**Radio relay quadcopter, 16 inch class**

**Who needs it**
- A rental firm that hires out communication kits to search teams, survey crews and events.
- It needs an unarmed quadcopter that hovers and passes radio signals over hills and buildings.
- Units change hands weekly. Crews pack them in a hurry and land them hard.

**Targets**
- 120 a year.
- 27 N of thrust from each rotor on a charged pack; take-off mass at most 5.5 kg.
- 20 minutes of hover.
- Packed, it goes on a van shelf 1,050 mm long, 650 mm wide and 450 mm high.
- Takes a level touch-down at 1 m/s on hard, flat ground.
- A crew swaps a broken arm, leg or propeller on site with hand tools in 20 minutes.
- Dry weather, strong sun.

**What it must carry**
- The fleet's battery: 146 x 112 x 43 mm, 1.29 kg, 22.2 V, 12.6 Ah, XT90 plug.
- A nose aerial to the radio supplier's pattern: two conductors side by side, joined at the rear and fed at the front. They hold eight pairs of upright rods, standing 40 to 140 mm out, over 392 mm.
- A patch antenna board, 124 mm square, aimed by hand from level to 35 degrees down.
- A link module, 41 x 82 x 28 mm, 95 g, tilted by hand 20 degrees either way.
- Three small radio boxes. All radios together draw 19 W at 12 V.
- A satellite receiver with compass, 60 mm across, at least 300 mm above the motor supply wiring.

**Cost**
- Aim: 2,000 euros a unit without battery and radios.

**Maker**
- A small builder of drones and field instruments with machining, sheet-metal, printing and assembly benches. Outside firms supply castings, composites, mouldings, extrusions, circuit boards and coatings.

The designer's answer:

**What the shelf decides**

A 16 inch propeller sweeps 410 mm. I put the motors on a circle of 339 mm radius, which leaves 66 mm between neighbouring discs. Over the spinning rotors the craft is 887 mm wide, but over the motor mounts only 547 mm. The 650 mm shelf therefore takes fixed arms. Folding arms would add four joints with play and gain nothing I need.

The propellers are different. The nose aerial ends 649 mm ahead of the hub centre. A rigid propeller on a rear motor, turned as far sideways as the shelf allows, still reaches about 424 mm behind it. That makes 1,073 mm, too long for the shelf. So the blades fold. With all the blades folded to point forward, the craft is 922 mm long and under 600 mm wide.

Height works the same way. The compass needs 300 mm of distance from the motor current, so it goes on a mast whose puck tops out at 683 mm. The mast has to fold. It folds forward, and the 60 mm puck lies in the gap between the front discs. The short mast with the control receiver folds too, and the packed height is then about 410 mm.

**Four rotors and their arms**

My mass budget is 4.1 kg. A fuller count of brackets, screws and leads comes nearer 4.65 kg, so I size on that. Each rotor then hovers at 11.4 N. Ideal power for a disc of 0.13 m² is 68 W, or 271 W for four. At about 50% overall efficiency that is some 540 W.

A 16 x 6 propeller should need about 7,000 rpm and 0.52 N m for 27 N. Scaled down, hover takes 4,500 rpm and 0.22 N m. A bought 5208 outrunner rated at 0.3 N m and 340 rpm/V drives the propeller directly. It gives 0.028 N m per ampere, so full thrust draws about 19 A. The speed controller passes 45 A a channel and the motor plugs 30 A.

The arm is a 20 mm tube with a 1 mm wall. From the socket's mouth to the motor axis is 202 mm, so 27 N makes 5.5 N m and 20 MPa, and the tube bends 0.4 mm. Carbon tube would save about 20 g an arm. With the cost aim in mind I take 6061-T6, sawn and drilled. The tube runs through a printed socket to a shoulder in the root block, and one bolt in each crosses it. Pegs in the motor clamps enter holes drilled in the same jig, so the motor stands upright without adjustment. The motor leads run inside, under the closed sleeves of a snapped-in liner, which keep them off the cross bolts.

The hub is two 3 mm plates, 38 mm apart, with the boards between them. Carbon laminate would be stiffer, but it conducts, and the boards and aerials are close by. Phenolic laminate does not conduct, costs less and routes cleanly.

**Blades that pull 740 N**

Each blade weighs 15.1 g with its centre 91 mm from the axis. At 7,000 rpm it pulls 0.0151 x 0.091 x 733² = 740 N. The pivot screw clamps a steel bush between a milled bar below and a strap above, so it is held at both ends and the blade still turns. The bush bears on the blade's eye at 740 / (5.1 x 7.3) = 20 MPa. I estimate a peak of 41 MPa at the bore, to be proved by spin tests. The blade sits slightly above its eye, so that its pull works against the bending from lift.

At 960 blades a year, plus rental breakages, I mould them in PA6-GF30 with one mould for each hand. Machining that many twisted blades would cost far more apiece. The neck is cored from below so that it moulds without voids.

**Landing on 10 mm of spring**

At 1 m/s, with the rotors still carrying its weight, the craft brings 2.3 J. Plain rubber caps would give 4 mm before the printed tees touch the ground. That peaks at 1,160 N, or 290 N a leg. Each skid end reaches about 100 mm past its tee, so the 12 mm tube would see some 330 MPa, and it yields at 240. I therefore glue on feet of sponge rubber, 48 mm across, bought to squash 10 mm under 115 N. They have 18 mm of sponge below the skid and hold the tees 16 mm off the ground.

The peak is then 4.65 x 1² / 0.010 = 465 N, or 116 N a leg and 100 m/s², which makes about 130 MPa in the skid. The legs splay 18 degrees, so 36 N acts across each at 227 mm from its socket: 8 N m, or about 40 MPa with the axial load, in an 18 x 16 mm tube that yields at 240 MPa. The legs also flex, which lowers the real peak. The 0.25 kg at each motor pulls its arm down with 25 N, which makes 19 MPa in the tube.

The battery could lie on the top plate, but the masts and the aerial cable need that space, and the nose would be heavy. The aerial and the panel make about 0.11 kg m ahead of the hub. Slung on a folded 5052 tray between the rear legs, 69 mm behind centre, the pack gives 0.089 kg m back, and the rear masts help. Two cinch straps hold it.

**Aerials that stay where they are aimed**

The panel, the link module and the short mast each turn on a tongue in a printed fork, squeezed by the pivot screw, with solid stops. Ratchets would give only steps. In the panel forks and the side bracket a 1 mm slit parts the stops, so the bolt really closes the cheeks. With 400 N on the bolt and a friction of 0.2, a panel fork holds about 0.7 N m, and full thrust asks 0.13 N m. The compass must not shift, so its mast wedges into a pocket and has to be lifted 7 mm before it folds.

The nose aerial is two bare 10 mm square aluminium tubes. A bare strap bolted across their roots joins them. Each rod has a turned spigot, pressed in to its shoulder and flared. The panel's cover is vacuum formed in ASA for the sun; at 120 a year a forming tool suits better than an injection mould.

The brackets, sockets and clamps are PA12 printed in powder. Their shapes are awkward and most are needed 120 to 480 times a year, too few to pay for moulds. Printed bores come out small, so the root block's bore is machined.

**Wiring, assembly and service**

A power board feeds the speed controller and makes fused 5 V and 12 V rails. The radios take 1.6 A of the 2 A at 12 V. The flight controller touches only silicone grommets. Each 12 V lead is tied to a leg, so a tug does not reach the board. The aerial's coaxial cable runs over the top plate to the rear leg, tied at the front, tied down through the plate's slots and clipped at the rear. A free arch over the hub could reach a rotor if it were fitted longer. As tied, the two free runs of about 150 and 80 mm would each need 60 mm more to touch a disc. The cable turns over the plate's front edge on a radius of about 18 mm; low-loss cable of the LMR-195 kind allows 13 where it lies still.

Assembly starts on the bottom plate: roots, boards, landing gear, then complete arms, top plate and masts. Tray, radios, aerials and propellers follow. To change an arm, the crew pulls one motor plug, takes out two cross bolts and loosens the two that close the socket's slit. The plug passes through the root, so the hub stays closed. A propeller comes off with two screws and is replaced whole, because its blades are paired by weight.

**Check against the brief**

- 27 N a rotor: to be tested.
- Mass, 5.5 kg: met on paper at 4.1 kg budgeted, 4.65 kg on the fuller count; to be weighed. Thrust is then 2.4 times the weight, falling to about 1.65 on an empty pack.
- 20 minutes of hover: 80% of 280 Wh at 560 W with radios gives 24 minutes; to be tested.
- Shelf: met, 922 x under 600 x 410 mm.
- Touch-down at 1 m/s: not shown yet. The skids bear it on paper, with about 130 MPa in a tube that yields at 240. The landing asks 0.5 N m of each panel fork, which holds about 0.7. The link module, tilted fully up, asks 0.35 N m of a hinge that holds about 0.6. On 4 mm of spring they would see 1.3 and 0.86 N m, and both could slip. Sponge stiffens as it squashes, which may raise the peak by a quarter; a panel fork then sees 0.65 N m. That is too near 0.7, as printed nylon also creeps under the bolt, so the panel's 12 mm wide tongues and their forks must get broader faces before release. The printed leg sockets carry the legs' full bending moment and need proof first. A drop test must prove the feet and show that the panel keeps its aim, since the friction in its forks is assumed.
- Swaps in 20 minutes: to be tested. A leg is slowest, since radios or the battery tray clamp to it.
- Panel aim: met downward, 40 degrees against 35. Level isn't certain: the upper stop stands at exactly 0, and a printed stop may err by 2 degrees, so it must move up by 2. Module tilt: met, from level 32 degrees up and 22 down. The bracket rises 7 degrees, so with 25 either way the module would reach only 18 down. The lower stop therefore stands at 29, which gives 29 - 7 = 22 and leaves 2 for the error of a printed stop.
- Compass: met, 336 mm above the highest motor lead.
- Battery and radios: all have their places. The nose aerial follows the given pattern but is untuned; its link is to be tested.
- Sun: to be tested. Dry weather only, since the boards are open.
- Cost: not costed; a priced parts list must be set against the 2,000 euros before release. Aluminium tube, phenolic plates, printed brackets and moulded blades serve it.

Other weak spots: I estimate the arm's first bending mode at 54 Hz, below the 75 Hz of hover, so the rotors pass through it; a built arm must be checked. The panel's lower edge clears the ground by only about 28 mm at its worst tilt, and by about 18 at the bottom of a hard landing.

design.py (build123d, millimetres) builds the pieces and their assembly, and ends with product, the parts list, where each made piece names the folder of its shop programs. Its other words: bodies: what moves as one, the first standing still; joins: how the copies of a body hold; joints: a tree, each at 0 in the pose drawn; stops: copies that meet at the end of a range; cables: drawn only; order: each copy with the way it comes from, and how far; show: about six seconds of the product at work; yearly: how many are made in a year; spec: the ratings, loads, sizes and flows of such a product; drives: what moves each axis; balances: it walks, flies, swims or balances. Part 1 of 3:

FILE: design.py
"""Radio relay quadcopter with 16 inch folding propellers. The nose points to -y."""
import functools
import math

from build123d import *


# ---------------------------------------------------------------- sizes
# Screw holes
M3_PLATE, M3_CLEAR, M4_CLOSE, M4_CLEAR, M3_HEAD_ROOM, NUT_ROOM = 3.2, 3.4, 4.1, 4.3, 6.4, 8
M4_JIG = 4.2  # drilled in both pieces that the bolt joins, measured from the faces that butt
M3_LOOSE = 3.6  # over the inserts of printed blocks, which may stray by 0.25
TAPPING_PILOT, INSERT_D, INSERT_L, INSERT_HOLE = 2.3, 4, 6, 7
SMA_D, SMA_PITCH, SMA_HOLE, JACK_L = 6.35, 0.706, 6.5, 11  # SMA coaxial socket, 1/4-36
PLUG_NUT, PLUG_BARREL = 5, 5
TUBE_PLAY, CLAMP_GAP = 0.1, 1  # clamps open or close on their tubes
GLUE_PLAY, FORK_PLAY = 0.3, 0.1  # printed sockets; forks, which a tongue's lead-in springs open and the bolt draws shut

PLATE_T, DECK_T, HUB_HALF, HUB_CORNER, HUB_GAP, HUB_Z = 2, 3, 79, 97, 38, 273
DECK_Z = HUB_Z + DECK_T
LID_Z = DECK_Z + HUB_GAP
TOP_Z = LID_Z + DECK_T
ARM_ANGLES = (45, 135, 225, 315)
ROOT_R, ROOT_BOLT_R, ROOT_L, ROOT_W = 80, 15, 30, 31
CORNER = ROOT_R * math.cos(math.radians(45))
STRAP_SLOTS = ((24, 38, 4), (48, 40, 4), (64, 40, 8))  # x, length, width
CROSS_SLOTS = ((22, 28, 3), (48, 44, 3), (63, 52, 7))  # y, length, width
GROMMET_X, GROMMET_Y, GROMMET_HOLE, GROMMET_BORE = 46, -12, 14, 11
WIRE_WAY_D, ROOT_SLEEVE, ROOT_RIB = 16, 12.5, 11  # the way passes the motor's plug
DECK_TIE, TIE_PITCH = (35, -44), 8  # a tie under the bottom plate takes the pull of the sender's lead
PLATE_TIE_X = -20  # a tie round the top plate's rear edge holds the tall mast's lead

# Arms, from a station on the tube's axis at the root
# The tube runs on through its socket to a shoulder in the root block, whose machined bore takes the lift; two bolts cross the tube and clock it
ARM_R, ARM_Z, DIHEDRAL, MOTOR_X = 100, 293, 3, 240
ARM_D, ARM_WALL, ARM_START, ARM_L = 20, 1, -32, 302
SOCKET_X, SOCKET_Z = (1.5, 38), (-17, 16)
ROOT_BOLT, CROSS_BOLT, SOCKET_BOLT = (-16, 0), (6, 0), (15, -13)
BLOCK_SCREW, SOCKET_SCREW, CHEEK_PILOT_L = (-4, -10), (6, 9), 8.2
MOUTH_X, MOUTH_Z, MOUTH_GROOVE = 32.5, 13, (8.4, 1)  # two bolts at the socket's mouth: the lower closes the slit, the upper braces the ring against the lift
# A liner snaps into the tube's root end; both bolts cross in its closed sleeves, and the motor's leads pass under these
LINER_D, LINER_WALL, LINER_X, LINER_BORES = 17.5, 1.2, (ARM_START + 0.5, 12), (4.8, 3.8)
CATCH_X, CATCH_D, CATCH_GRIP, CATCH_ARM, CATCH_SLIT = -24, 2.6, 0.5, (15, 5), 1.8
CLAMP_X, CLAMP_T, CLAMP_W, CLAMP_H, CLAMP_BOLT_Y, CLAMP_SPLIT = 26, 8, 33, 13, 13, 0.8
PEG_D, PEG_HOLE, PEG_L = 2.9, 3, 1.5  # each clamp half has a peg in the tube, which sets the motor upright
LEAD_X, LEAD_HOLE, LEAD_D, LEAD_Z, GROMMET_LIP = -15.5, 10, 2.2, -5, 0.8

# Motor, from the top of its plate: a 5208 outrunner, bought complete and balanced
MOTOR_PCD = 25  # motor face: 4 x M3 on 25
CARRIER_D, CARRIER_T, SHOULDER_D, VENT_L, VENT_W = 42, 6.5, 21, 13, 6
STATOR_Z, STATOR_H, STATOR_D, STATOR_BORE, SLOTS, POLES = 10.5, 8, 52, 18, 24, 28
BELL_D, BELL_BORE, BELL_Z, BELL_FLOOR, BELL_RIM, BELL_CROWN = 60, 58, 10, 21.3, 23.2, 25.6
BELL_HUB_D, BELL_CROWN_D, PROP_Z, BELL_EDGE = 19, 24, 31, 0.8
WINDOW_R, WINDOW_SPOKE, WINDOWS, WINDOW_BEVEL = (13, 24.5), 7, 4, 1.5
SHAFT_D, SHAFT_END, PILOT_D, PILOT_PLAY = 6, 0.5, 4, 0.04
LEAD_IN = 0.3

# Propeller
PROP_SCREW_Y = 6  # propeller seat: 2 x M3, 12 apart, round a 4 pilot
PIVOT_X, PIVOT_HOLE, BAR_T, BAR_END_R = 25, 3.1, 3, 5.5
STRAP_T, STRAP_W, STRAP_BOSS_H, STRAP_BOSS_R, STRAP_BEVEL = 2, 5, 4, 4.8, 1.5
# The pivot screw is drawn tight on a bush between bar and strap; a wave washer gives the blade its drag
BUSH_D, BUSH_L, WASHER_D, WASHER_T = 5, 9, 10, 0.5
BLADE_ROOT_D, BLADE_ROOT_T, BLADE_HOLE, BLADE_EDGE, GATE_LAND = 16, 7.3, 5.1, 0.8, (4.8, 4.8)
BLADE_CORE = ((5.5, 20), 1.4, 3, -0.3)  # from and to, middle, width, floor
BLADE_Z = PROP_Z + BAR_T + WASHER_T + BLADE_ROOT_T / 2
WAVE_Z = BLADE_Z + BLADE_ROOT_T / 2 + WASHER_T
STRAP_Z = PROP_Z + BAR_T + BUSH_L
# The blade's centre lies above its eye, so that its pull, 740 N at full throttle, works against the moment of its lift; the eye then bears 41 MPa
# station, leading edge, trailing edge, height of the leading edge, pitch angle, thickness
BLADE_ROWS = ((2.5, 6.5, -6.5, 0, 0, 6.6), (14, 7, -7.5, 0.6, 6, 5.8), (27, 8, -12.5, 2.7, 15, 4.4), (40, 10, -22, 4.2, 18, 3.5),
              (54, 11.5, -27.5, 5, 18, 3.2), (75, 11.5, -23.5, 4.8, 14, 2.8), (101, 10, -18.5, 4.2, 11, 2.4), (129, 8.5, -14.5, 3.4, 9, 2),
              (155, 6.5, -11.5, 2.6, 7.5, 1.6), (171, 3.5, -10, 2, 7, 1.3), (180, -2, -9, 1.5, 6.5, 1))  # a 16 x 6 propeller
HUB_ANGLES = (122, 65, 280, 249)
FOLDS = (71, -119, 92, -92, -110, 73, 40, -146)  # each blade, from straight out
FOLD_BACK, FOLD_AHEAD = 138, 158  # where a blade meets the hub, with its partner spread

# Landing gear
SKID_X, SKID_Z, SKID_D, SKID_L, SPLAY = 135, 24, 12, 344, 18
LEG_D, LEG_WALL, LEG_START, LEG_L = 18, 1, 8, 248
LEG_SOCKET_D, LEG_SOCKET_L, LEG_FLANGE_T, LEG_PINCH = 23.5, 35, 6, (14, -28)
TEE_H, TEE_L, TEE_BOSS_D, TEE_BOLT_Y, TEE_BOLT_Z, TEE_PAD = 42, 38, 16, 13.5, (10.5, 31), 7
TEE_SLIT, TEE_LEG_PLAY = 1.5, 0.3  # the lower bolts close on the skid before the upper ones close on the leg
FOOT_D, FOOT_L, FOOT_GRIP, FOOT_BORE = 2 * SKID_Z, 40, 34, 11.6  # sponge feet squash 10 in a hard landing; they hold the tees 16 above the ground
EAR_T, SADDLE_T, SADDLE_D = 5, 9, 25
CAP_L, CAP_SCREW_X, LEG_TIE, HARNESS_D, INLINE_L, INLINE_D = 16, 14, 167, 3, 28, 11

# Masts
MAST_PIVOT_Z, FOOT_BASE_T, KNOB_STUD = 20, 4, 35
# Upright, the tall mast's tongue is wedged in a pocket of its foot; it must be lifted in its slot before it folds
# It folds forward, into the gap between the front rotors; the short mast folds forward to a stop above them
MAST_D, MAST_L, MAST_START, MAST_FOLD, MAST_YAW = 10, 305, 14, 90, 9.5
MAST_LIFT, TONGUE_TIP, WEDGE_L, WEDGE_TAPER = 7, 7, 6, 0.6
SLEEVE_D, SLEEVE_L, SLEEVE_TONGUE, SLEEVE_HALF, MAST_FORK_W = 17, 37, 13, 8, 21
HEAD_GRIP, HEAD_H, PUCK_D, PUCK_H = 20, 28, 60, 19
MAST_TIES, SLEEVE_TIE, MAST_LEAD_D = (90, 252), 25, 3.4
STUB_D, STUB_L, STUB_START, STUB_LEAN, STUB_FOLD = 8, 138, 16, 20, 85
PLUG_D, PLUG_L, PLUG_TONGUE, PLUG_HALF, STUB_FORK_W = 12, 32, 8, 5, 15
CROSS_Z, CROSS_D, DIPOLE_X, DIPOLE_L, DIPOLE_D = 158, 10, 50, 50, 3
RECEIVER_Z, RECEIVER, STUB_TIE, CROSS_TIE = 114, (18, 6, 24), 42, -16.5

BOOM_Y, BOOM_Z, BOOM_DROOP, BOOM_X, BOOM_TOE = -140, 255.8, 1.5, 14.5, 1
BOOM_W, BOOM_WALL, BOOM_L, BOOM_BOLTS, BOOM_TIES = 10, 1, 504, (6, 20), (68, 330)
ROD_D, ROD_WALL, ROD_HOLE, ROD_SPIGOT, ROD_FLARE = 6, 1, 5.6, 5.63, (6.8, 0.5)  # a turned spigot is pressed home to its shoulder, then flared
ROD_STATIONS = (95, 182, 255, 317, 371, 415, 454, 487)
ROD_LENGTHS = (150, 128, 109, 94, 80, 68, 59, 50)
BOOM_STRAP, SEAT_T, BRACKET_W, BRACKET_WALL = (41, 26, 2), 5, 54, 5
BRACKET_SCREWS = [(x, y) for x in (-16, 16) for y in (-72, -54)]
NOSE, NOSE_START, NOSE_ROOF, COAX_D = (32, 18, 16.5), 491, 2.5, 5
# The coaxial cable is tied to the bracket and the top plate and clipped to the right rear root, so that no free run of it can reach a rotor
TOP_TIE_AT, TOP_TIE_TURN, TOP_TIE_BRIDGE = (55, 5), 28, 12.8  # this tie goes aslant through two of the top plate's slots
BRACKET_TIE_Y, BRACKET_BAR, CLIP_W, CLIP_T, CLIP_REACH, CLIP_TURN = -102, (-10.2, -2.7), 8, 0.8, 8.5, 30
LUG_STATION, LUG_L, LUG_T, RIVET_D, RIVET_HOLE = 497, 6.5, 0.5, 2, 2.1  # a solder lug under each boom, in the nose cap

# Panel, from the middle of its back
PANEL_W, PANEL_T, PANEL_H, PANEL_SCREW, DOME_BASE, DOME_TOP, DOME_R = 172, 1.5, 24, 81, 152, 142, 5
CROSS_L, CROSS_W, CROSS_DEEP = 70, 10, 1
PANEL_PIVOT_Y, PANEL_PIVOT_Z, PANEL_REACH, PANEL_TILT, PANEL_TILT_MAX = -110, 122, 36, 6, 40
PATCH_W, PATCH_Z, PATCH_SCREW, PANEL_JACK = 124, 6, 50, (-40, -20)
EAR_W, EAR_HALF, EAR_PAD_T, EAR_SCREW, FORK_W = 11, 6, 4, (68, 7), 22
FORK_Z, FORK_L, FORK_SCREW = 128, 30, (17.5, 8)
FORK_SLIT = 1  # parts the stops of the panel's forks and of the side bracket, so that the bolt draws the cheeks onto the tongue

# Side bracket and modules
BAR_AT, BAR_RISE, BAR_L, BAR_W, BAR_H, BAR_FLOOR = (0, 20, -9), 7, 80, 20, 16, 4
BAR_SLIT_L = 14  # from the pivot to the slit's round end
KNUCKLE_W, KNUCKLE_HALF, KNUCKLE_UP, KNUCKLE_DOWN, KNUCKLE_SCREWS = 8, 5, 25, 29, (20, 31)  # it swings from the bar, which rises by 7
MODULE_X, MODULE_Y, MODULE_Z = (6, 47), (-34, 48), (-40, -12)
SENDER_X, SENDER_Y, SENDER_H, SENDER_SCREWS, WHIP_AT, WHIP_L = (32, 56), (-6, 16), 12, (37, 51), (38, 7), 82
WHIP_NECK, WHIP_BEND, WHIP_TURN = 12, 60, 4  # bent forward at its knuckle, it ends 52 above the ground
BOOSTER_S, BOOSTER_X, BOOSTER_Z, BOOSTER_W, BOOSTER_SCREW = 88, (32, 48), (-28, 12), 30, 6
VIDEO_X, VIDEO_Y, VIDEO_Z, VIDEO_SCREWS = (-50, -30), (17, 67), (-66, -28), ((26, -38), (42, -38))

# Battery, on a tray between the rear legs
TRAY_HALF, TRAY_W, TRAY_T, TRAY_Z, TRAY_BEND = 96, 118, 1.2, 48, 1.5
TRAY_RIM, STOP_W = 20, 60
HANGER_S, HANGER_SCREW_Y, HANGER_PAD, BIG_INSERT = TEE_H + CAP_L / 2, 14, (40, 14), (5, 8)  # the hangers stand on the tees
PACK, PACK_Y, PAD, BELT_X, BELT_W, BELT_T = (146, 112, 43), 12, (100, 12, 3), 40, 20, 1.2
BELT_SLOT, BELT_SLOT_Y, BUCKLE_Y, BUCKLE_L, BUCKLE_WIRE, BELT_TAIL = (23, 3), 25, -37, 10, 2, 75  # the tail holds by 15 cm2 of hook and loop, about 120 N
PACK_X, END_PAD_Z = TRAY_T + 2 * PAD[2] + PACK[0] / 2 - TRAY_HALF, 13  # the pack lies to the left, which balances the side bracket; two pads keep it off the screw heads

# Board stack
STACK = 30.5  # flight controller stack, 4 x M3 on a 30.5 square
BOARD_T, BOARD_X, BOARD_Y, BOARD_TAIL, LOW_SPACER, HIGH_SPACER = 1.6, 30, (-44, 64), (24, 58), 4, 8
NUT_H, DAMPER_D, DAMPER_NECK, DAMPER_LIPS = 4, 6, 4, (2.5, 2)  # the flight controller touches only its grommets
ESC_W, ESC_CORNER, MOTOR_JACK_R, MOTOR_JACK, MOTOR_PIN = 56, 8, 36.5, (9, 13.6, 5.4), 3.5  # MR30 sockets
BOARD_Z = DECK_Z + LOW_SPACER
ESC_Z = BOARD_Z + BOARD_T + HIGH_SPACER
PILOT_Z = ESC_Z + BOARD_T + NUT_H + DAMPER_LIPS[0]
INLET_Y, INLET_PITCH, OUTLET, LEAD_DRILL = 50, 10.9, (10.5, 42), 3.8  # XT90 socket; pads of the speed controller's leads
BOARD_PLUGS = {"pilot": (0, BOARD_Y[0]), "module": (BOARD_X, GROMMET_Y - 12), "sender": (BOARD_X, GROMMET_Y), "booster": (BOARD_X, GROMMET_Y + 12), "video": (-BOARD_X, GROMMET_Y)}
STACK_HOLES = [(sx * STACK / 2, sy * STACK / 2) for sx in (-1, 1) for sy in (-1, 1)]
TAIL_HOLES = [(s * BOARD_TAIL[0], BOARD_TAIL[1]) for s in (-1, 1)]

# ---------------------------------------------------------------- frames
X, Y, Z = Vector(1, 0, 0), Vector(0, 1, 0), Vector(0, 0, 1)
HERE, CUT, SIDES = Location(), Mode.SUBTRACT, (1, -1)
ROOT_BOLTS = [(ROOT_BOLT_R, 0), (0, ROOT_BOLT_R), (-ROOT_BOLT_R, 0), (0, -ROOT_BOLT_R)]
CORNERS = [(CORNER, CORNER), (-CORNER, CORNER), (-CORNER, -CORNER), (CORNER, -CORNER)]
PLATE_HOLES = [(cx + x, cy + y) for cx, cy in CORNERS for x, y in ROOT_BOLTS]
LEAN = Rot(0, -SPLAY, 0)


def leg_x(z):
    return SKID_X - (z - SKID_Z) * math.tan(math.radians(SPLAY))


def spot(place, *point):
    return (place * Pos(*point)).position


def way(place, direction=Z):
    return spot(place, *direction) - place.position


def aim(place, point, direction):
    """The place of a screw or nut whose head looks along direction."""
    return place * Location(Plane(point, z_dir=direction))


ARM = Pos(ARM_R, 0, ARM_Z) * Rot(0, -DIHEDRAL, 0)
ARMS = [Rot(0, 0, a) * ARM for a in ARM_ANGLES]
ROOT = Pos(ROOT_R, 0, DECK_Z)
ROOTS = [Rot(0, 0, a) * ROOT for a in ARM_ANGLES]
MOUNTS = [arm * Pos(MOTOR_X, 0, 0) for arm in ARMS]
MOTORS = [mount * Pos(0, 0, CLAMP_H + PLATE_T) for mount in MOUNTS]
HUBS = [motor * Rot(0, 0, a) for motor, a in zip(MOTORS, HUB_ANGLES)]
PIVOTS = [hub * Rot(0, 0, a) * Pos(PIVOT_X, 0, 0) for hub in HUBS for a in (0, 180)]
BLADES = [pivot * Pos(0, 0, BLADE_Z) * Rot(0, 0, fold) for pivot, fold in zip(PIVOTS, FOLDS)]
FLANKS = [Rot(0, 0, 0 if x > 0 else 180) * Pos(0, y if x > 0 else -y, 0) for x, y in CORNERS]
LEGS = [flank * Pos(SKID_X, 0, SKID_Z) * LEAN for flank in FLANKS]
LEG_TOPS = [flank * Pos(CORNER, 0, HUB_Z) for flank in FLANKS]
LEG_TOP = Pos(leg_x(HUB_Z) - CORNER, 0, 0) * LEAN
SKIDS = [aim(HERE, (s * SKID_X, 0, SKID_Z), Y) for s in SIDES]
STUB_FOOT, MAST_FOOT = (Pos(*corner, TOP_Z) for corner in CORNERS[:2])
MAST_FORK = Rot(0, 0, MAST_YAW)
MAST = MAST_FOOT * MAST_FORK * Pos(0, 0, MAST_PIVOT_Z)
MAST_HEAD = MAST * Pos(0, 0, MAST_START + MAST_L - HEAD_GRIP)
STUB = STUB_FOOT * Pos(0, 0, MAST_PIVOT_Z) * Rot(-STUB_LEAN, 0, 0)
CROSS = STUB * Pos(0, 0, CROSS_Z)
UPRIGHT = Rot(STUB_LEAN, 0, 0)
BOOM_ROOT = Pos(0, BOOM_Y, BOOM_Z) * Rot(BOOM_DROOP, 0, 0)
BOOM_PAIR = [Pos(s * BOOM_X, 0, -BOOM_W / 2) * Rot(0, 0, -s * BOOM_TOE) for s in SIDES]
BOOMS = [BOOM_ROOT * boom for boom in BOOM_PAIR]
BOOM_HOLES = [tuple(spot(boom, 0, -y, 0))[:2] for boom in BOOM_PAIR for y in BOOM_BOLTS]
FORK_X = leg_x(FORK_Z)
FORKS = [Pos(s * FORK_X, -CORNER, FORK_Z) for s in SIDES]
FORK_PIVOT = (PANEL_PIVOT_Y + CORNER, PANEL_PIVOT_Z - FORK_Z)
PANEL_AXIS = Pos(0, PANEL_PIVOT_Y, PANEL_PIVOT_Z)
PANEL = PANEL_AXIS * Rot(PANEL_TILT, 0, 0) * Pos(0, -PANEL_REACH, 0) * Rot(90, 0, 0)
BAR = Pos(*BAR_AT) * Rot(0, -BAR_RISE, 0)
SIDE_BAR = FORKS[0] * BAR
KNUCKLE = SIDE_BAR * Pos(BAR_L, 0, 0)
BOOSTER = LEGS[0] * Pos(0, 0, BOOSTER_S)
HANGERS = [leg * Pos(0, 0, HANGER_S) * LEAN.inverse() for leg in LEGS[:2]]
TRAY = Pos(0, CORNER + PACK_Y, TRAY_Z)
PACK_PLACE = TRAY * Pos(PACK_X, 0, TRAY_T + PAD[2])
INLET = Pos(0, INLET_Y, BOARD_Z + BOARD_T)
MOTOR_JACKS = [Rot(0, 0, a) * Pos(MOTOR_JACK_R, 0, BOARD_T + MOTOR_JACK[2] / 2) for a in ARM_ANGLES]


# ---------------------------------------------------------------- features
def boss(d, start, end, at=HERE, mode=Mode.ADD):
    """A round boss from start to end."""
    run = Vector(end) - Vector(start)
    with Locations(aim(at, start, run)):
        Cylinder(d / 2, run.length, align=(Align.CENTER, Align.CENTER, Align.MIN), mode=mode)


def hole(d, start, end, at=HERE):
    boss(d, start, end, at, CUT)


def mouth(d, point, outward, at=HERE, size=0.5):
    """The lead-in chamfer of a bore."""
    with Locations(aim(at, point, outward) * Pos(0, 0, -size)):
        Cone(d / 2, d / 2 + size, size, align=(Align.CENTER, Align.CENTER, Align.MIN), mode=CUT)


def both(width):
    return -width / 2, width / 2


def pad(xs, ys, zs, r=0, at=HERE, mode=Mode.ADD):
    """A rectangular pad between the given limits, its upright corners rounded."""
    with BuildSketch(Plane(at * Pos(sum(xs) / 2, sum(ys) / 2, zs[0]))) as plan:
        RectangleRounded(xs[1] - xs[0], ys[1] - ys[0], r) if r else Rectangle(xs[1] - xs[0], ys[1] - ys[0])
    extrude(plan.sketch, zs[1] - zs[0], dir=way(at), mode=mode)


def outline(corners, r=0):
    with BuildSketch() as sketch:
        Polygon(*corners, align=None)
        if r:
            fillet(sketch.vertices(), r)
    return sketch.sketch


def hull(*circles):
    """The outline round circles (x, y, r) that are listed anticlockwise."""
    with BuildSketch() as sketch:
        touches = []
        for (x0, y0, r0), (x1, y1, r1) in zip(circles, circles[1:] + circles[:1]):
            a = math.atan2(y1 - y0, x1 - x0) - math.acos((r0 - r1) / math.hypot(x1 - x0, y1 - y0))
            touches += [(x + r * math.cos(a), y + r * math.sin(a)) for x, y, r in ((x0, y0, r0), (x1, y1, r1))]
        with BuildLine():
            for k, (x, y, r) in enumerate(circles):
                start, end = Vector(touches[2 * k - 1]), Vector(touches[2 * k])
                TangentArc(start, end, tangent=(y - start.Y, start.X - x))
                Line(end, touches[2 * k + 1])
        make_face()
    return sketch.sketch


def along(axis, sketch, limits, at=HERE, mode=Mode.ADD):
    """Extrudes a sketch drawn in (y, z), (x, z) or (x, y) between two limits on the third axis."""
    plane = {"x": Plane.YZ.offset(limits[0]), "y": Plane.XZ.offset(-limits[1]), "z": Plane.XY.offset(limits[0])}[axis]
    place = at * plane.location
    extrude(place * sketch, limits[1] - limits[0], dir=way(place), mode=mode)


def turned(corners, at=HERE, mode=Mode.ADD):
    """Revolves a profile of (radius, z) about z."""
    revolve(at * Plane.XZ.location * outline(corners), Axis(at.position, way(at)), mode=mode)


def tongue(axis, length, half, limits, turn=0):
    """The tongue of a friction hinge, with a lead-in round both faces."""
    with BuildPart() as lug:
        along(axis, Rot(0, 0, turn) * hull((0, 0, half), (length, 0, half)), limits)
        chamfer([edge for face in lug.faces().filter_by(Axis.X if axis == "x" else Axis.Y) for edge in face.edges()], 0.5)
    return lug.part


def swing_room(centre, half, first, last):
    """The room that a tongue of that half width sweeps between two angles; its flanks are the stops."""
    def out(angle, length):
        return Vector(length, 0).rotate(Axis.Z, angle)
    a, b = out(first - 90, half), out(last + 90, half)
    with BuildSketch() as sketch:
        with Locations(centre):
            Circle(half + 0.3)
            Polygon(a, a + out(first, 18), out((first + last) / 2, 28), b + out(last, 18), b, (0, 0), align=None)
    return sketch.sketch


def saddle(at, length, screw_x, thick):
    """Half of a leg clamp: the leg runs along z, and this half lies on +y."""
    with BuildSketch() as plan:
        Circle(SADDLE_D / 2)
        RectangleRounded(2 * screw_x + 10, 2 * thick + CLAMP_GAP, 2)
        with Locations((0, CLAMP_GAP / 2)):
            Rectangle(80, 40, align=(Align.CENTER, Align.MAX), mode=CUT)
    along("z", plan.sketch, both(length), at)


def saddle_holes(at, screws, d, depth):
    hole(LEG_D + TUBE_PLAY, (0, 0, -40), (0, 0, 40), at)
    for x, z in screws:
        hole(d, (x, 0, z), (x, depth + CLAMP_GAP / 2, z), at)


CAP_SCREWS = [(s * CAP_SCREW_X, 0) for s in SIDES]
FORK_SCREWS = [(sx * FORK_SCREW[0], sz * FORK_SCREW[1]) for sx in SIDES for sz in SIDES]
INWARD, OUTWARD, FORWARD = Rot(0, 0, 90), Rot(0, 0, -90), Rot(0, 0, 180)


def make_tube(d, wall, length):
    with BuildPart() as tube:
        with BuildSketch():
            Circle(d / 2)
            Circle(d / 2 - wall, mode=CUT)
        extrude(amount=length)
    return tube.part


# ---------------------------------------------------------------- hub and arms
def hub_outline():
    cut = HUB_CORNER * math.sqrt(2) - HUB_HALF
    with BuildSketch() as plan:
        Rectangle(2 * HUB_HALF, 2 * HUB_HALF)
        chamfer(plan.vertices(), HUB_HALF - cut)
        fillet(plan.vertices(), 6)
        with Locations(*PLATE_HOLES):
            Circle(M3_LOOSE / 2, mode=CUT)
    return plan.sketch


def make_top_plate():
    with BuildPart() as plate:
        with BuildSketch():
            add(hub_outline())
            for x, length, width in STRAP_SLOTS:
                with Locations((x, 0), (-x, 0)):
                    SlotOverall(length, width, rotation=90, mode=CUT)
            for y, length, width in CROSS_SLOTS:
                with Locations((0, y), (0, -y)):
                    SlotOverall(length, width, mode=CUT)
            with PolarLocations(ROOT_R, 4, 45):
                SlotOverall(20, 8, rotation=90, mode=CUT)
        extrude(amount=DECK_T)
    return plate.part


def make_bottom_plate():
    with BuildPart() as plate:
        with BuildSketch():
            add(hub_outline())
            with Locations(*STACK_HOLES, *TAIL_HOLES):
                Circle(M3_PLATE / 2, mode=CUT)
            with Locations(*BRACKET_SCREWS, *[(DECK_TIE[0] + s * TIE_PITCH / 2, DECK_TIE[1]) for s in SIDES]):
                Circle(M3_CLEAR / 2, mode=CUT)
            with Locations(*[(s * GROMMET_X, GROMMET_Y) for s in SIDES]):
                Circle(GROMMET_HOLE / 2, mode=CUT)
            with Locations((0, 0), (0, 40)):  # cooling air
                SlotOverall(22, 14, mode=CUT)
            with Locations((64, 0), (-64, 0)):
                SlotOverall(40, 8, rotation=90, mode=CUT)
        extrude(amount=DECK_T)
    return plate.part


def cheek_pilots(x, z, at=HERE):
    for s in SIDES:
        hole(TAPPING_PILOT, (x, s * ROOT_W / 2, z), (x, s * (ROOT_W / 2 - CHEEK_PILOT_L), z), at)


def make_root_block():
    arm, half, (x, z) = ROOT.inverse() * ARM, ROOT_L / 2, ROOT_BOLT
    with BuildPart() as block:
        pad(both(ROOT_L), both(ROOT_W), (0, HUB_GAP), 2)
        pad((-10, SOCKET_X[0]), both(ROOT_W), (-16, ROOT_SLEEVE), at=arm)
        for plan in ((both(ROOT_RIB), both(40)), ((-20, half), both(ROOT_RIB))):  # lightening
            pad(*plan, (HUB_GAP - 8.5, HUB_GAP), mode=CUT)
            pad(*plan, (0, 3), mode=CUT)
        for s in SIDES:
            along("y", outline([(-20, 9), (11.5, 9), (11.5, 28), (-20, 28)], 2), sorted((s * ROOT_SLEEVE, s * 20)), mode=CUT)
        boss(10, (x, -ROOT_W / 2, z), (x, ROOT_W / 2, z), arm)
        hole(ARM_D + TUBE_PLAY, (ARM_START, 0, 0), (SOCKET_X[0], 0, 0), arm)
        mouth(ARM_D + TUBE_PLAY, (SOCKET_X[0], 0, 0), X, arm)
        hole(WIRE_WAY_D, (ARM_START - 10, 0, 0), (ARM_START, 0, 0), arm)
        hole(M4_JIG, (x, -20, z), (x, 20, z), arm)
        cheek_pilots(*BLOCK_SCREW, arm)
        for x, y in ROOT_BOLTS:
            hole(INSERT_D, (x, y, 0), (x, y, INSERT_HOLE), Rot(0, 0, 45))
            hole(INSERT_D, (x, y, HUB_GAP), (x, y, HUB_GAP - INSERT_HOLE), Rot(0, 0, 45))
    return block.part


def make_cheek():
    with BuildPart() as cheek:
        with BuildSketch():
            add(outline([(-27, -9), (-12, -15), (0, -15), (9, -17.5), (24, -17.5), (24, 16), (-12, 16), (-27, 10)], 3))
            with Locations(CROSS_BOLT, SOCKET_BOLT, BLOCK_SCREW, SOCKET_SCREW):
                Circle(M3_CLEAR / 2, mode=CUT)
            with Locations(ROOT_BOLT):
                Circle(M4_CLEAR / 2, mode=CUT)
            with Locations((-3, 4)):
                Circle(2.5, mode=CUT)
        extrude(amount=PLATE_T)
    return cheek.part


MOUTH_BOLTS = [(MOUTH_X, s * MOUTH_Z) for s in SIDES]


def make_arm_socket():
    wide, deep = MOUTH_GROOVE
    with BuildPart() as socket:
        along("x", outline([(y, z) for y, z in zip((-ROOT_W / 2, ROOT_W / 2, ROOT_W / 2, -ROOT_W / 2), sorted(SOCKET_Z * 2))], 1), SOCKET_X)
        for s in SIDES:
            pad((MOUTH_X - wide / 2, MOUTH_X + wide / 2), sorted((s * (ROOT_W / 2 - deep), s * 20)), (-20, 20), mode=CUT)
            along("y", outline([(10.5, -7), (22, -7), (22, 13), (10.5, 13)], 2), sorted((s * (ARM_D / 2 + 2), s * 20)), mode=CUT)  # behind the cheek
            pad((20, 28), sorted((s * 3, s * 12.5)), (SOCKET_Z[0], -ARM_D / 2 - 1.5), 2, mode=CUT)  # underneath
        hole(ARM_D + TUBE_PLAY, (SOCKET_X[0], 0, 0), (SOCKET_X[1], 0, 0))
        mouth(ARM_D + TUBE_PLAY, (SOCKET_X[1], 0, 0), X)
        pad((0, 40), both(1.2), (-20, 0), mode=CUT)
        along("x", hull((-4, MOUTH_Z, 0.6), (4, MOUTH_Z, 0.6)), (SOCKET_X[1] - 0.6, SOCKET_X[1]), mode=CUT)
        for x, z in (CROSS_BOLT, SOCKET_BOLT, *MOUTH_BOLTS):
            hole(M3_CLEAR, (x, -20, z), (x, 20, z))
        cheek_pilots(*SOCKET_SCREW)
    return socket.part


LEAD_STATION = MOTOR_X + LEAD_X
PEG_STATIONS = [MOTOR_X + s * CLAMP_X for s in SIDES]
ARM_CROSS_HOLES = ((ROOT_BOLT, M4_JIG), (CROSS_BOLT, M3_PLATE))


def arm_wall():
    with BuildSketch() as section:
        Circle(ARM_D / 2)
        Circle(ARM_D / 2 - ARM_WALL, mode=CUT)
    return section.sketch


def make_arm_tube():
    with BuildPart() as tube:
        along("x", arm_wall(), (ARM_START, ARM_START + ARM_L))
        hole(LEAD_HOLE, (LEAD_STATION, 0, 0), (LEAD_STATION, 0, ARM_D))
        hole(PEG_HOLE, (CATCH_X, 0, 0), (CATCH_X, 0, ARM_D))
        for x in PEG_STATIONS:
            hole(PEG_HOLE, (x, 0, -ARM_D), (x, 0, ARM_D))
        for (x, z), d in ARM_CROSS_HOLES:
            hole(d, (x, -ARM_D, z), (x, ARM_D, z))
    return tube.part


def make_root_liner():
    """Its catch clicks into the tube's wall, which brings the sleeves in line with the cross holes."""
    (start, end), r, (length, wide) = LINER_X, LINER_D / 2, CATCH_ARM
    bore, tip, lying = r - LINER_WALL, ARM_D / 2 - ARM_WALL + CATCH_GRIP, Rot(0, 90, 0)
    with BuildPart() as liner:
        for ((x, z), _), d in zip(ARM_CROSS_HOLES, LINER_BORES):
            boss(d + 2, (x, -r, z), (x, r, z))
        boss(LINER_D - LINER_WALL, (start, 0, 0), (end, 0, 0), mode=Mode.INTERSECT)
        turned([(bore + LEAD_IN, start), (r, start), (r, end - 1), (r - LEAD_IN, end), (bore + LEAD_IN, end), (bore, end - 1), (bore, start + 1)], lying)
        for ((x, z), _), d in zip(ARM_CROSS_HOLES, LINER_BORES):
            hole(d, (x, -r, z), (x, r, z))
        for s in SIDES:
            pad((start, CATCH_X + length), sorted((s * wide / 2, s * (wide / 2 + CATCH_SLIT))), (bore - 2.5, r), mode=CUT)
        boss(CATCH_D, (CATCH_X, 0, bore + LEAD_IN), (CATCH_X, 0, tip))
        along("y", outline([(CATCH_X - 0.3, tip), (CATCH_X + CATCH_D / 2 + 0.1, r + 0.1), (CATCH_X + CATCH_D / 2 + 0.1, tip)]), both(CATCH_D), mode=CUT)  # the lead-in
    return liner.part


def make_lead_grommet():
    """As it sits in the arm's curved wall; its sleeve lines the hole in the motor plate."""
    with BuildPart() as grommet:
        boss(LEAD_HOLE + 2, (0, 0, 0), (0, 0, ARM_D))
        boss(ARM_D + 2 * GROMMET_LIP, (-ARM_D, 0, 0), (ARM_D, 0, 0), mode=Mode.INTERSECT)
        along("x", arm_wall(), both(ARM_D), mode=CUT)
        boss(LEAD_HOLE, (0, 0, 1), (0, 0, CLAMP_H + PLATE_T))
        hole(ARM_D - 2 * (ARM_WALL + GROMMET_LIP), (-ARM_D, 0, 0), (ARM_D, 0, 0))
        hole(LEAD_HOLE - 2, (0, 0, 0), (0, 0, ARM_D))
    return grommet.part


def make_tube_clamp():
    with BuildPart() as clamp:
        pad(both(CLAMP_T), both(CLAMP_W), (CLAMP_SPLIT / 2, CLAMP_H), 1.5)
        hole(ARM_D + TUBE_PLAY, (-CLAMP_T, 0, 0), (CLAMP_T, 0, 0))
        tip = ARM_D / 2 - PEG_L
        turned([(0, tip), (PEG_D / 2 - LEAD_IN, tip), (PEG_D / 2, tip + LEAD_IN), (PEG_D / 2, CLAMP_H), (0, CLAMP_H)])
        for s in SIDES:
            hole(M3_CLEAR, (0, s * CLAMP_BOLT_Y, 0), (0, s * CLAMP_BOLT_Y, CLAMP_H))
    return clamp.part


MOUNT_BOLTS = [(sx * CLAMP_X, sy * CLAMP_BOLT_Y) for sx in SIDES for sy in SIDES]
MOTOR_SCREWS = [tuple(Vector(MOTOR_PCD / 2, 0).rotate(Axis.Z, a))[:2] for a in (45, 135, 225, 315)]


def motor_plate_blank():
    with BuildSketch() as plan:
        RectangleRounded(2 * CLAMP_X + CLAMP_T + 1, CLAMP_W + 2, 3)
        Circle(CARRIER_D / 2 + 1)
        fillet([v for v in plan.vertices() if 5 < abs(v.X) < 20], 6)
        Circle(5.5, mode=CUT)
        with Locations(*MOTOR_SCREWS):
            Circle(M3_PLATE / 2, mode=CUT)
        with Locations((LEAD_X, 0), (-LEAD_X, 0)):
            Circle(LEAD_HOLE / 2, mode=CUT)
    return plan.sketch


def make_motor_plate():
    """The mount bolts are locked in its threads before the motor covers their heads."""
    with BuildPart() as plate:
        along("z", motor_plate_blank(), (0, PLATE_T))
        for x, y in MOUNT_BOLTS:
            hole(3, (x, y, 0), (x, y, PLATE_T))
    return plate.part


def make_mount_plate():
    with BuildPart() as plate:
        with BuildSketch():
            RectangleRounded(2 * CLAMP_X + CLAMP_T + 1, CLAMP_W + 2, 3)
            with Locations(*MOUNT_BOLTS):
                Circle(M3_PLATE / 2, mode=CUT)
            with GridLocations(28, 20, 2, 2):
                SlotOverall(12, 7, mode=CUT)
            with GridLocations(1, 20, 1, 2):
                Circle(3, mode=CUT)
            SlotOverall(36, 6, mode=CUT)
        extrude(amount=PLATE_T)
    return plate.part


# ---------------------------------------------------------------- motor
def make_stator_carrier():
    bore, top = SHAFT_D / 2 + 0.03, STATOR_Z + STATOR_H
    with BuildPart() as carrier:
        turned([(bore, 0), (CARRIER_D / 2, 0), (CARRIER_D / 2, CARRIER_T - LEAD_IN), (CARRIER_D / 2 - LEAD_IN, CARRIER_T), (SHOULDER_D / 2, CARRIER_T),
                (SHOULDER_D / 2, STATOR_Z), (STATOR_BORE / 2, STATOR_Z), (STATOR_BORE / 2, top), (bore, top)])
        with BuildSketch():
            with PolarLocations(-LEAD_X, 4):
                SlotOverall(VENT_L, VENT_W, rotation=90)
        extrude(amount=CARRIER_T, mode=CUT)
        for x, y in MOTOR_SCREWS:
            hole(3, (x, y, 0), (x, y, CARRIER_T))
    return carrier.part


def bell_window(grown, z):
    with BuildSketch(Plane.XY.offset(z)) as window:
        Circle(WINDOW_R[1] + grown)
        Circle(WINDOW_R[0] - grown, mode=CUT)
        with Locations((WINDOW_SPOKE / 2 - grown, WINDOW_SPOKE / 2 - grown)):
            Rectangle(BELL_D, BELL_D, align=Align.MIN, mode=Mode.INTERSECT)
        fillet(window.vertices(), 4 + grown)
    return window.sketch


def make_bell():
    rim, pilot, top = BELL_D / 2, (PILOT_D - PILOT_PLAY) / 2, PROP_Z + BAR_T
    with BuildPart() as bell:
        turned([(BELL_BORE / 2, BELL_Z), (rim, BELL_Z), (rim, BELL_RIM - BELL_EDGE), (rim - BELL_EDGE, BELL_RIM), (BELL_CROWN_D / 2, BELL_CROWN), (BELL_HUB_D / 2, BELL_CROWN),
                (BELL_HUB_D / 2, PROP_Z - LEAD_IN), (BELL_HUB_D / 2 - LEAD_IN, PROP_Z), (pilot, PROP_Z), (pilot, top - LEAD_IN), (pilot - LEAD_IN, top), (0, top), (0, SHAFT_END),
                (SHAFT_D / 2, SHAFT_END), (SHAFT_D / 2, STATOR_Z + STATOR_H), (SHAFT_D / 2 + 1, STATOR_Z + STATOR_H), (SHAFT_D / 2 + 1, BELL_FLOOR), (BELL_BORE / 2, BELL_FLOOR)])
        window = loft([bell_window(0, BELL_FLOOR - 0.1), bell_window(WINDOW_BEVEL, BELL_CROWN + 0.1)], mode=Mode.PRIVATE)
        with PolarLocations(0, WINDOWS):
            add(window, mode=CUT)
        for s in SIDES:
            hole(3, (0, s * PROP_SCREW_Y, BELL_FLOOR), (0, s * PROP_SCREW_Y, PROP_Z))
    return bell.part


TOOTH_W, YOKE_R, SHOE_R, COIL_T = 1.7, 15, 24.8, 2.2


def make_stator():
    with BuildPart() as stator:
        with BuildSketch():
            Circle(STATOR_D / 2)
            Circle(SHOE_R, mode=CUT)
            with PolarLocations(STATOR_D / 2, SLOTS, 180 / SLOTS):
                Rectangle(4, 1.6, mode=CUT)
            with PolarLocations(20, SLOTS):
                Rectangle(10.6, TOOTH_W)
            Circle(YOKE_R)
            Circle(STATOR_BORE / 2, mode=CUT)
        extrude(amount=STATOR_H)
    return stator.part


def make_winding():
    with BuildPart() as winding:
        with BuildSketch(Plane.YZ.offset(YOKE_R + 1)) as coil:
            with Locations((0, STATOR_H / 2)):
                RectangleRounded(3.9, STATOR_H + 2 * COIL_T, 1.5)
                Rectangle(TOOTH_W, STATOR_H, mode=CUT)
        one = extrude(coil.sketch, 8.4, mode=Mode.PRIVATE)
        turned([(YOKE_R - 1, -COIL_T), (YOKE_R + 2, -COIL_T), (YOKE_R + 2, -0.6), (YOKE_R - 1, -0.6)])
        with PolarLocations(0, SLOTS):
            add(one)
    return winding.part


def make_magnet_ring():
    with BuildPart() as ring:
        turned([(27.8, BELL_Z + 0.3), (BELL_BORE / 2, BELL_Z + 0.3), (BELL_BORE / 2, BELL_FLOOR), (27.8, BELL_FLOOR)])
        with BuildSketch(Plane.XY.offset(STATOR_Z)):
            with PolarLocations(STATOR_D / 2 + 1.2, POLES):
                Rectangle(1.7, 4.8)
        extrude(amount=STATOR_H)
    return ring.part


# ---------------------------------------------------------------- propeller
def make_hub_bar():
    with BuildPart() as bar:
        with BuildSketch():
            add(hull((PIVOT_X, 0, BAR_END_R), (0, 0, BELL_HUB_D / 2), (-PIVOT_X, 0, BAR_END_R), (0, 0, BELL_HUB_D / 2)))
            Circle(PILOT_D / 2, mode=CUT)
            with GridLocations(2 * PIVOT_X, 1, 2, 1):
                Circle(PIVOT_HOLE / 2, mode=CUT)
            with GridLocations(1, 2 * PROP_SCREW_Y, 1, 2):
                Circle(M3_PLATE / 2, mode=CUT)
        extrude(amount=BAR_T)
    return bar.part


def make_hub_strap():
    with BuildPart() as strap:
        with BuildSketch() as plan:
            Rectangle(2 * PIVOT_X, STRAP_W)
            with GridLocations(2 * PIVOT_X, 1, 2, 1):
                Circle(BAR_END_R)
            fillet([v for v in plan.vertices() if abs(abs(v.Y) - STRAP_W / 2) < 0.01], 5)
        extrude(amount=STRAP_T)
        for s in SIDES:
            turned([(0, STRAP_T), (STRAP_BOSS_R, STRAP_T), (STRAP_BOSS_R, STRAP_BOSS_H - STRAP_BEVEL), (STRAP_BOSS_R - STRAP_BEVEL, STRAP_BOSS_H), (0, STRAP_BOSS_H)], Pos(s * PIVOT_X, 0, 0))
            hole(PIVOT_HOLE, (s * PIVOT_X, 0, 0), (s * PIVOT_X, 0, STRAP_BOSS_H))
    return strap.part


def chord(row):
    """The leading and the trailing edge of one of the blade's sections."""
    x, lead, trail, rise, pitch, _ = row
    return Vector(x, lead, rise), Vector(x, trail, rise - (lead - trail) * math.tan(math.radians(pitch)))


def aerofoil(row):
    (lead, trail), thick = chord(row), row[5]
    upper = 0.5 + min(row[4], 8) / 40
    stations = (0.02, 0.08, 0.2, 0.4, 0.6, 0.8, 1)

    def skin(s, share):
        swell = 2.6 * math.sqrt(s) * (1 - s) * (thick - 0.4 * BLADE_EDGE)
        return lead + (trail - lead) * s + Z * (share * swell + math.copysign(BLADE_EDGE / 2, share) * s ** 0.5)
    points = [skin(s, upper) for s in stations[::-1]] + [lead] + [skin(s, upper - 1) for s in stations]
    steps = [-math.sqrt(s) for s in stations[::-1]] + [0] + [math.sqrt(s) for s in stations]
    return Face(Wire([Edge.make_spline(points, parameters=steps), Edge.make_line(points[-1], points[0])]))


@functools.cache
def make_blade_ccw():
    r, half = BLADE_ROOT_D / 2, BLADE_ROOT_T / 2
    with BuildPart() as blade:
        loft([aerofoil(row) for row in BLADE_ROWS])
        turned([(0, -half), (r - 0.1, -half), (r, 0), (r - 0.1, half), (0, half)], Rot(0, 0, 180))
        pad((-r - 0.05, 1 - r), both(GATE_LAND[0]), both(GATE_LAND[1]))  # the gate is trimmed off this land
        hole(BLADE_HOLE, (0, 0, -half), (0, 0, half))
        (start, end), y, wide, floor = BLADE_CORE
        with BuildSketch(Plane.XY.offset(-half)):  # the neck is cored from below, so that it moulds without voids
            with Locations(((start + end) / 2, y)):
                SlotOverall(end - start, wide)
        extrude(amount=half + floor, taper=4, mode=CUT)
        fillet(blade.faces(Select.LAST).filter_by(Plane.XY).sort_by(Axis.Z)[-1].edges(), 0.6)
    return blade.part


def make_blade_cw():
    with BuildPart() as blade:
        add(make_blade_ccw())
        mirror(about=Plane.XZ, mode=Mode.REPLACE)
    return blade.part


# ---------------------------------------------------------------- landing gear
LEG_SOCKET_SCREWS = ROOT_BOLTS[1:]
TEE_BOLTS = [(s * TEE_BOLT_Y, z) for s in SIDES for z in TEE_BOLT_Z]
LEG_END = (HUB_Z - SKID_Z) / math.cos(math.radians(SPLAY)) - LEG_START - LEG_L


def make_leg_socket():
    with BuildPart() as socket:
        along("z", hull((5, 7, 6), (0, ROOT_BOLT_R, 5), (-ROOT_BOLT_R, 0, 5), (0, -ROOT_BOLT_R, 5), (5, -7, 6)), (-LEG_FLANGE_T, 0))
        boss(LEG_SOCKET_D, (0, 0, 6), (0, 0, -LEG_SOCKET_L), LEG_TOP)
        along("y", hull((6, LEG_PINCH[1], 7), (*LEG_PINCH, 5)), both(12), LEG_TOP)
        pad(both(60), both(60), (0, 20), mode=CUT)
        hole(LEG_D + TUBE_PLAY, (0, 0, -LEG_END), (0, 0, -LEG_SOCKET_L), LEG_TOP)
        mouth(LEG_D + TUBE_PLAY, (0, 0, -LEG_SOCKET_L), -Z, LEG_TOP)
        pad((0, 30), both(1.2), (-40, -12), at=LEG_TOP, mode=CUT)
        hole(M3_CLEAR, (LEG_PINCH[0], -10, LEG_PINCH[1]), (LEG_PINCH[0], 10, LEG_PINCH[1]), LEG_TOP)
        for s in SIDES:
            hole(NUT_ROOM, (LEG_PINCH[0], s * 6, LEG_PINCH[1]), (LEG_PINCH[0], s * 16, LEG_PINCH[1]), LEG_TOP)
        for x, y in LEG_SOCKET_SCREWS:
            hole(M3_CLEAR, (x, y, 0), (x, y, -LEG_FLANGE_T))
            hole(M3_HEAD_ROOM, (x, y, -LEG_FLANGE_T), (x, y, -50))
    return socket.part

def make_skid_tee():
    y, z = TEE_BOLT_Y, TEE_BOLT_Z[1]
    with BuildPart() as tee:
        turned([(0, 0), (TEE_BOSS_D / 2 - 0.5, 0), (SADDLE_D / 2, 12), (SADDLE_D / 2, TEE_H - 1.5), (SADDLE_D / 2 - 1.5, TEE_H), (0, TEE_H)])
        boss(TEE_BOSS_D, (0, -TEE_L / 2, 0), (0, TEE_L / 2, 0))
        along("x", hull((y, 2, 4.5), (y, z, 4.5), (-y, z, 4.5), (-y, 2, 4.5)), both(2 * TEE_PAD))
        pad(both(TEE_SLIT), both(2 * TEE_L), (0, TEE_H), mode=CUT)
        hole(LEG_D + TEE_LEG_PLAY, (0, 0, LEG_START), (0, 0, TEE_H))
        mouth(LEG_D + TEE_LEG_PLAY, (0, 0, TEE_H), Z)
        hole(SKID_D, (0, -TEE_L, 0), (0, TEE_L, 0))
        for s in SIDES:
            mouth(SKID_D, (0, s * TEE_L / 2, 0), Y * s)
            for y, z in TEE_BOLTS:
                hole(M3_CLEAR, (0, y, z), (s * TEE_PAD, y, z))
                hole(NUT_ROOM, (s * TEE_PAD, y, z), (s * SADDLE_D, y, z))
    return tee.part


def make_foot():
    with BuildPart() as foot:
        turned([(FOOT_BORE / 2, -FOOT_GRIP), (FOOT_D / 2 - 3, -FOOT_GRIP), (FOOT_D / 2, 3 - FOOT_GRIP), (FOOT_D / 2, FOOT_L - FOOT_GRIP - 3),
                (FOOT_D / 2 - 3, FOOT_L - FOOT_GRIP), (0, FOOT_L - FOOT_GRIP), (0, 0), (FOOT_BORE / 2, 0)])
    return foot.part


def make_leg_cap():
    with BuildPart() as cap:
        saddle(HERE, CAP_L, CAP_SCREW_X, EAR_T)
        saddle_holes(HERE, CAP_SCREWS, M3_CLEAR, EAR_T)
        for x, z in CAP_SCREWS:
            hole(M3_HEAD_ROOM, (x, EAR_T + CLAMP_GAP / 2, z), (x, 20, z))
    return cap.part


# ---------------------------------------------------------------- masts
def tongue_outline(top):
    """The tall mast's tongue as (y, z) about the pivot, with the wedge at its end."""
    end = -MAST_LIFT - TONGUE_TIP
    side = [(SLEEVE_HALF - WEDGE_TAPER, end), (SLEEVE_HALF, end + WEDGE_L), (SLEEVE_HALF, top)]
    return side + [(-y, z) for y, z in side[::-1]]


def make_mast_foot():
    gap, pivot = both(SLEEVE_TONGUE + FORK_PLAY), MAST_FORK * Pos(0, 0, MAST_PIVOT_Z)
    with BuildPart() as foot:
        along("z", hull(*[(x, y, 4.5) for x, y in ROOT_BOLTS]), (0, FOOT_BASE_T))
        along("x", outline([(-11, 0), (11, 0), (11, MAST_PIVOT_Z + 11), (-4, MAST_PIVOT_Z + 11), (-11, MAST_PIVOT_Z + 3)], 1.5), both(MAST_FORK_W), MAST_FORK)
        along("x", outline(tongue_outline(20)), gap, pivot, CUT)
        pad(gap, (-20, 0), (-SLEEVE_HALF, 20), at=pivot, mode=CUT)
        pad(gap, (0, 20), (-SLEEVE_HALF, SLEEVE_HALF + 0.3), at=pivot, mode=CUT)
        hole(M4_CLOSE, (-20, 0, 0), (20, 0, 0), pivot)
        for x, y in ROOT_BOLTS:
            hole(M3_CLEAR, (x, y, 0), (x, y, FOOT_BASE_T))
    return foot.part


def make_mast_sleeve():
    with BuildPart() as sleeve:
        along("x", outline(tongue_outline(20)), both(SLEEVE_TONGUE))
        chamfer([edge for face in sleeve.faces().filter_by(Axis.X) for edge in face.edges()], 0.5)
        turned([(0, 12), (SLEEVE_D / 2, 12), (SLEEVE_D / 2, SLEEVE_L - 1), (SLEEVE_D / 2 - 1, SLEEVE_L), (0, SLEEVE_L)])
        hole(MAST_D + GLUE_PLAY, (0, 0, MAST_START), (0, 0, SLEEVE_L))
        mouth(MAST_D + GLUE_PLAY, (0, 0, SLEEVE_L), Z)
        along("x", hull((0, 0.15, M4_CLOSE / 2), (0, -MAST_LIFT, M4_CLOSE / 2)), both(SLEEVE_D), mode=CUT)
    return sleeve.part


def make_mast_head():
    with BuildPart() as head:
        turned([(0, 0), (7, 0), (7, 3), (9, 4.5), (10, 8), (10, 12), (9, 15.5), (7, 17), (7, 21), (9, 24), (13.5, HEAD_H - 1), (13.5, HEAD_H), (0, HEAD_H)])
        for s in SIDES:  # the bulge is flattened to two lobes, with a seam between them
            pad(both(30), sorted((s * 7.5, s * 12)), (0, 18), mode=CUT)
            pad(both(0.8), sorted((s * 6.6, s * 12)), (0, 21), mode=CUT)
        hole(MAST_D + GLUE_PLAY, (0, 0, 0), (0, 0, HEAD_GRIP))
        mouth(MAST_D + GLUE_PLAY, (0, 0, 0), -Z)
    return head.part


def make_puck():
    r, seam = PUCK_D / 2, PUCK_H - 6
    with BuildPart() as puck:
        turned([(0, 0), (r - 12, 0), (r - 3, 2), (r, PUCK_H - 4), (r - 6, PUCK_H - 1), (r - 16, PUCK_H), (0, PUCK_H)])
        fillet(puck.edges().filter_by(GeomType.CIRCLE), 2)
        turned([(r - 1, seam), (r + 1, seam), (r + 1, seam + 0.4), (r - 1, seam + 0.4)], mode=CUT)
        along("x", hull((-3, 8, 2), (3, 8, 2)), (r - 3.5, r), Rot(0, 0, -55), CUT)
    return puck.part


def make_knob(screw):
    """A fluted knob: with a stud, or tapped through."""
    with BuildPart() as knob:
        turned([(0, 0), (5, 0), (5, 2.5), (9, 2.5), (10, 3.5), (10, 7.5), (9, 8.5), (0, 8.5)])
        with PolarLocations(11.2, 10):
            Cylinder(2, 20, mode=CUT)
        boss(4, (0, 0, 0), (0, 0, -screw)) if screw else hole(4, (0, 0, 0), (0, 0, 9))
    return knob.part


def make_stub_foot():
    with BuildPart() as foot:
        along("z", hull(*[(x, y, 4.5) for x, y in ROOT_BOLTS]), (0, FOOT_BASE_T))
        along("x", outline([(-9, 0), (9, 0), (9, MAST_PIVOT_Z + 8), (-3, MAST_PIVOT_Z + 8), (-9, MAST_PIVOT_Z + 2)], 1.5), both(STUB_FORK_W))
        along("x", swing_room((0, MAST_PIVOT_Z), PLUG_HALF, 90 - STUB_LEAN, 90 - STUB_LEAN + STUB_FOLD), both(PLUG_TONGUE + FORK_PLAY), mode=CUT)
        pad(both(PLUG_TONGUE + FORK_PLAY), both(30), (FOOT_BASE_T + 1, 11.5), mode=CUT)
        hole(M3_CLEAR, (-20, 0, MAST_PIVOT_Z), (20, 0, MAST_PIVOT_Z))
        for x, y in ROOT_BOLTS:
            hole(M3_CLEAR, (x, y, 0), (x, y, FOOT_BASE_T))
    return foot.part


def make_stub_sleeve():
    with BuildPart() as sleeve:
        add(tongue("x", 14, PLUG_HALF, both(PLUG_TONGUE), 90))
        turned([(0, 13), (PLUG_D / 2 - 1, 13), (PLUG_D / 2, 15), (PLUG_D / 2, PLUG_L), (0, PLUG_L)])
        hole(STUB_D + GLUE_PLAY, (0, 0, STUB_START), (0, 0, PLUG_L))
        mouth(STUB_D + GLUE_PLAY, (0, 0, PLUG_L), Z)
        hole(M3_CLEAR, (-10, 0, 0), (10, 0, 0))
    return sleeve.part


def make_cross_bar():
    with BuildSketch() as blend:
        with Locations((0, -3)):
            Rectangle(44, 14, align=(Align.CENTER, Align.MAX))
        with Locations((19, -18.5), (-19, -18.5)):
            Circle(14, mode=CUT)
    with BuildPart() as bar:
        boss(CROSS_D, (-DIPOLE_X, 0, 0), (DIPOLE_X, 0, 0))
        boss(PLUG_D, (0, 0, -19), (0, 0, 0))
        along("y", blend.sketch, both(4))
        pad(both(2), (-PLUG_D / 2 - 0.8, 0), (-13, -0.5))
        for s in SIDES:
            turned([(0, -8), (3.5, -8), (6, -4.5), (6, 2.5), (3.5, 5.5), (0, 5.5)], Pos(s * DIPOLE_X, 0, 0) * UPRIGHT)
            hole(DIPOLE_D + GLUE_PLAY, (0, 0, -9), (0, 0, 9), Pos(s * DIPOLE_X, 0, 0) * UPRIGHT)
        hole(STUB_D + GLUE_PLAY, (0, 0, -19), (0, 0, STUB_START + STUB_L - CROSS_Z))
        mouth(STUB_D + GLUE_PLAY, (0, 0, -19), -Z)
    return bar.part


def make_dipole():
    with BuildPart() as dipole:
        boss(1.6, (0, 0, -DIPOLE_L / 2 - 3), (0, 0, DIPOLE_L / 2 - 3))
        boss(DIPOLE_D, (0, 0, -9), (0, 0, 7))
    return dipole.part


def make_receiver_seat():
    with BuildPart() as seat:
        boss(STUB_D + 3.2, (0, 0, -9), (0, 0, 9))
        along("y", outline([(-10, -13), (10, -13), (10, 13), (-10, 13)], 2.5), (-6, -4.2))
        hole(STUB_D + GLUE_PLAY, (0, 0, -14), (0, 0, 14))
    return seat.part


def make_receiver():
    w, t, h = RECEIVER
    with BuildPart() as receiver:
        along("y", outline([(-w / 2, -h / 2), (w / 2, -h / 2), (w / 2, h / 2), (-w / 2, h / 2)], 2), (-2, 0))
        pad(both(w - 4), (-t, -2), both(h - 6), 1)
    return receiver.part


def make_tie(*circles):
    """A cable tie round the given circles, with its head on the first."""
    x, y, r = circles[0]
    with BuildPart() as tie:
        with BuildSketch():
            add(hull(*[(cx, cy, cr + 1) for cx, cy, cr in circles]))
            with Locations((x - r - 2.4, y)):
                Rectangle(4, 4)
            add(hull(*circles), mode=CUT)
        extrude(amount=1.25, both=True)
    return tie.part


def make_plate_tie(bridge, d):
    """A cable tie round a strip of a hub plate and a lead under it; the plate's underside is x = 0."""
    half, r = bridge / 2, d / 2 + 0.2
    return make_tie((-r, 0, r), (0, -half, 0.05), (DECK_T, -half, 0.05), (DECK_T, half, 0.05), (0, half, 0.05))


def make_cable_clip():
    """A P-clip, built round its screw; the cable runs along y."""
    r = COAX_D / 2 + CLIP_T
    with BuildPart() as clip:
        with BuildSketch():
            Circle(CLIP_W / 2)
            Rectangle(CLIP_REACH, CLIP_W, align=(Align.MIN, Align.CENTER))
            Circle(M3_PLATE / 2, mode=CUT)
        extrude(amount=2 * CLIP_T)
        boss(2 * r, (CLIP_REACH, -CLIP_W / 2, r + 0.1), (CLIP_REACH, CLIP_W / 2, r + 0.1))
        hole(COAX_D, (CLIP_REACH, -CLIP_W, r + 0.1), (CLIP_REACH, CLIP_W, r + 0.1))
    return clip.part


# ---------------------------------------------------------------- twin boom
def make_boom():
    with BuildPart() as boom:
        with BuildSketch(Plane.XZ):
            Rectangle(BOOM_W, BOOM_W)
            Rectangle(BOOM_W - 2 * BOOM_WALL, BOOM_W - 2 * BOOM_WALL, mode=CUT)
        extrude(amount=BOOM_L)
        for stations, d in ((ROD_STATIONS, ROD_HOLE), (BOOM_BOLTS, M3_PLATE)):
            for y in stations:
                hole(d, (0, -y, -BOOM_W), (0, -y, BOOM_W))
        hole(RIVET_HOLE, (0, -LUG_STATION, -BOOM_W), (0, -LUG_STATION, 0))
    return boom.part


def rod_profile(length):
    """A rod as (radius, z), from the boom's far face round to the same level in its bore."""
    bore = ROD_D / 2 - ROD_WALL
    return [(ROD_SPIGOT / 2, 0), (ROD_SPIGOT / 2, BOOM_W), (ROD_D / 2, BOOM_W), (ROD_D / 2, length), (bore, length), (bore, 0)]


def make_rod(length):
    d, high = ROD_FLARE
    with BuildPart() as rod:
        turned(rod_profile(length) + [(ROD_D / 2 - ROD_WALL + high, -high), (d / 2, -high), (d / 2, 0)])
    return rod.part


def make_feed_lug():
    with BuildPart() as lug:
        along("z", hull((0, 0, 2.2), (0, 1.2 - LUG_L, 1.2)), (-LUG_T, 0))
        hole(RIVET_HOLE, (0, 0, 0), (0, 0, -LUG_T))
    return lug.part


def make_boom_strap():
    w, length, t = BOOM_STRAP
    with BuildPart() as strap:
        pad(both(w), (-length, 0), (0, t), 2)
        for x, y in BOOM_HOLES:
            hole(M3_CLEAR, (x, y, 0), (x, y, t))
    return strap.part
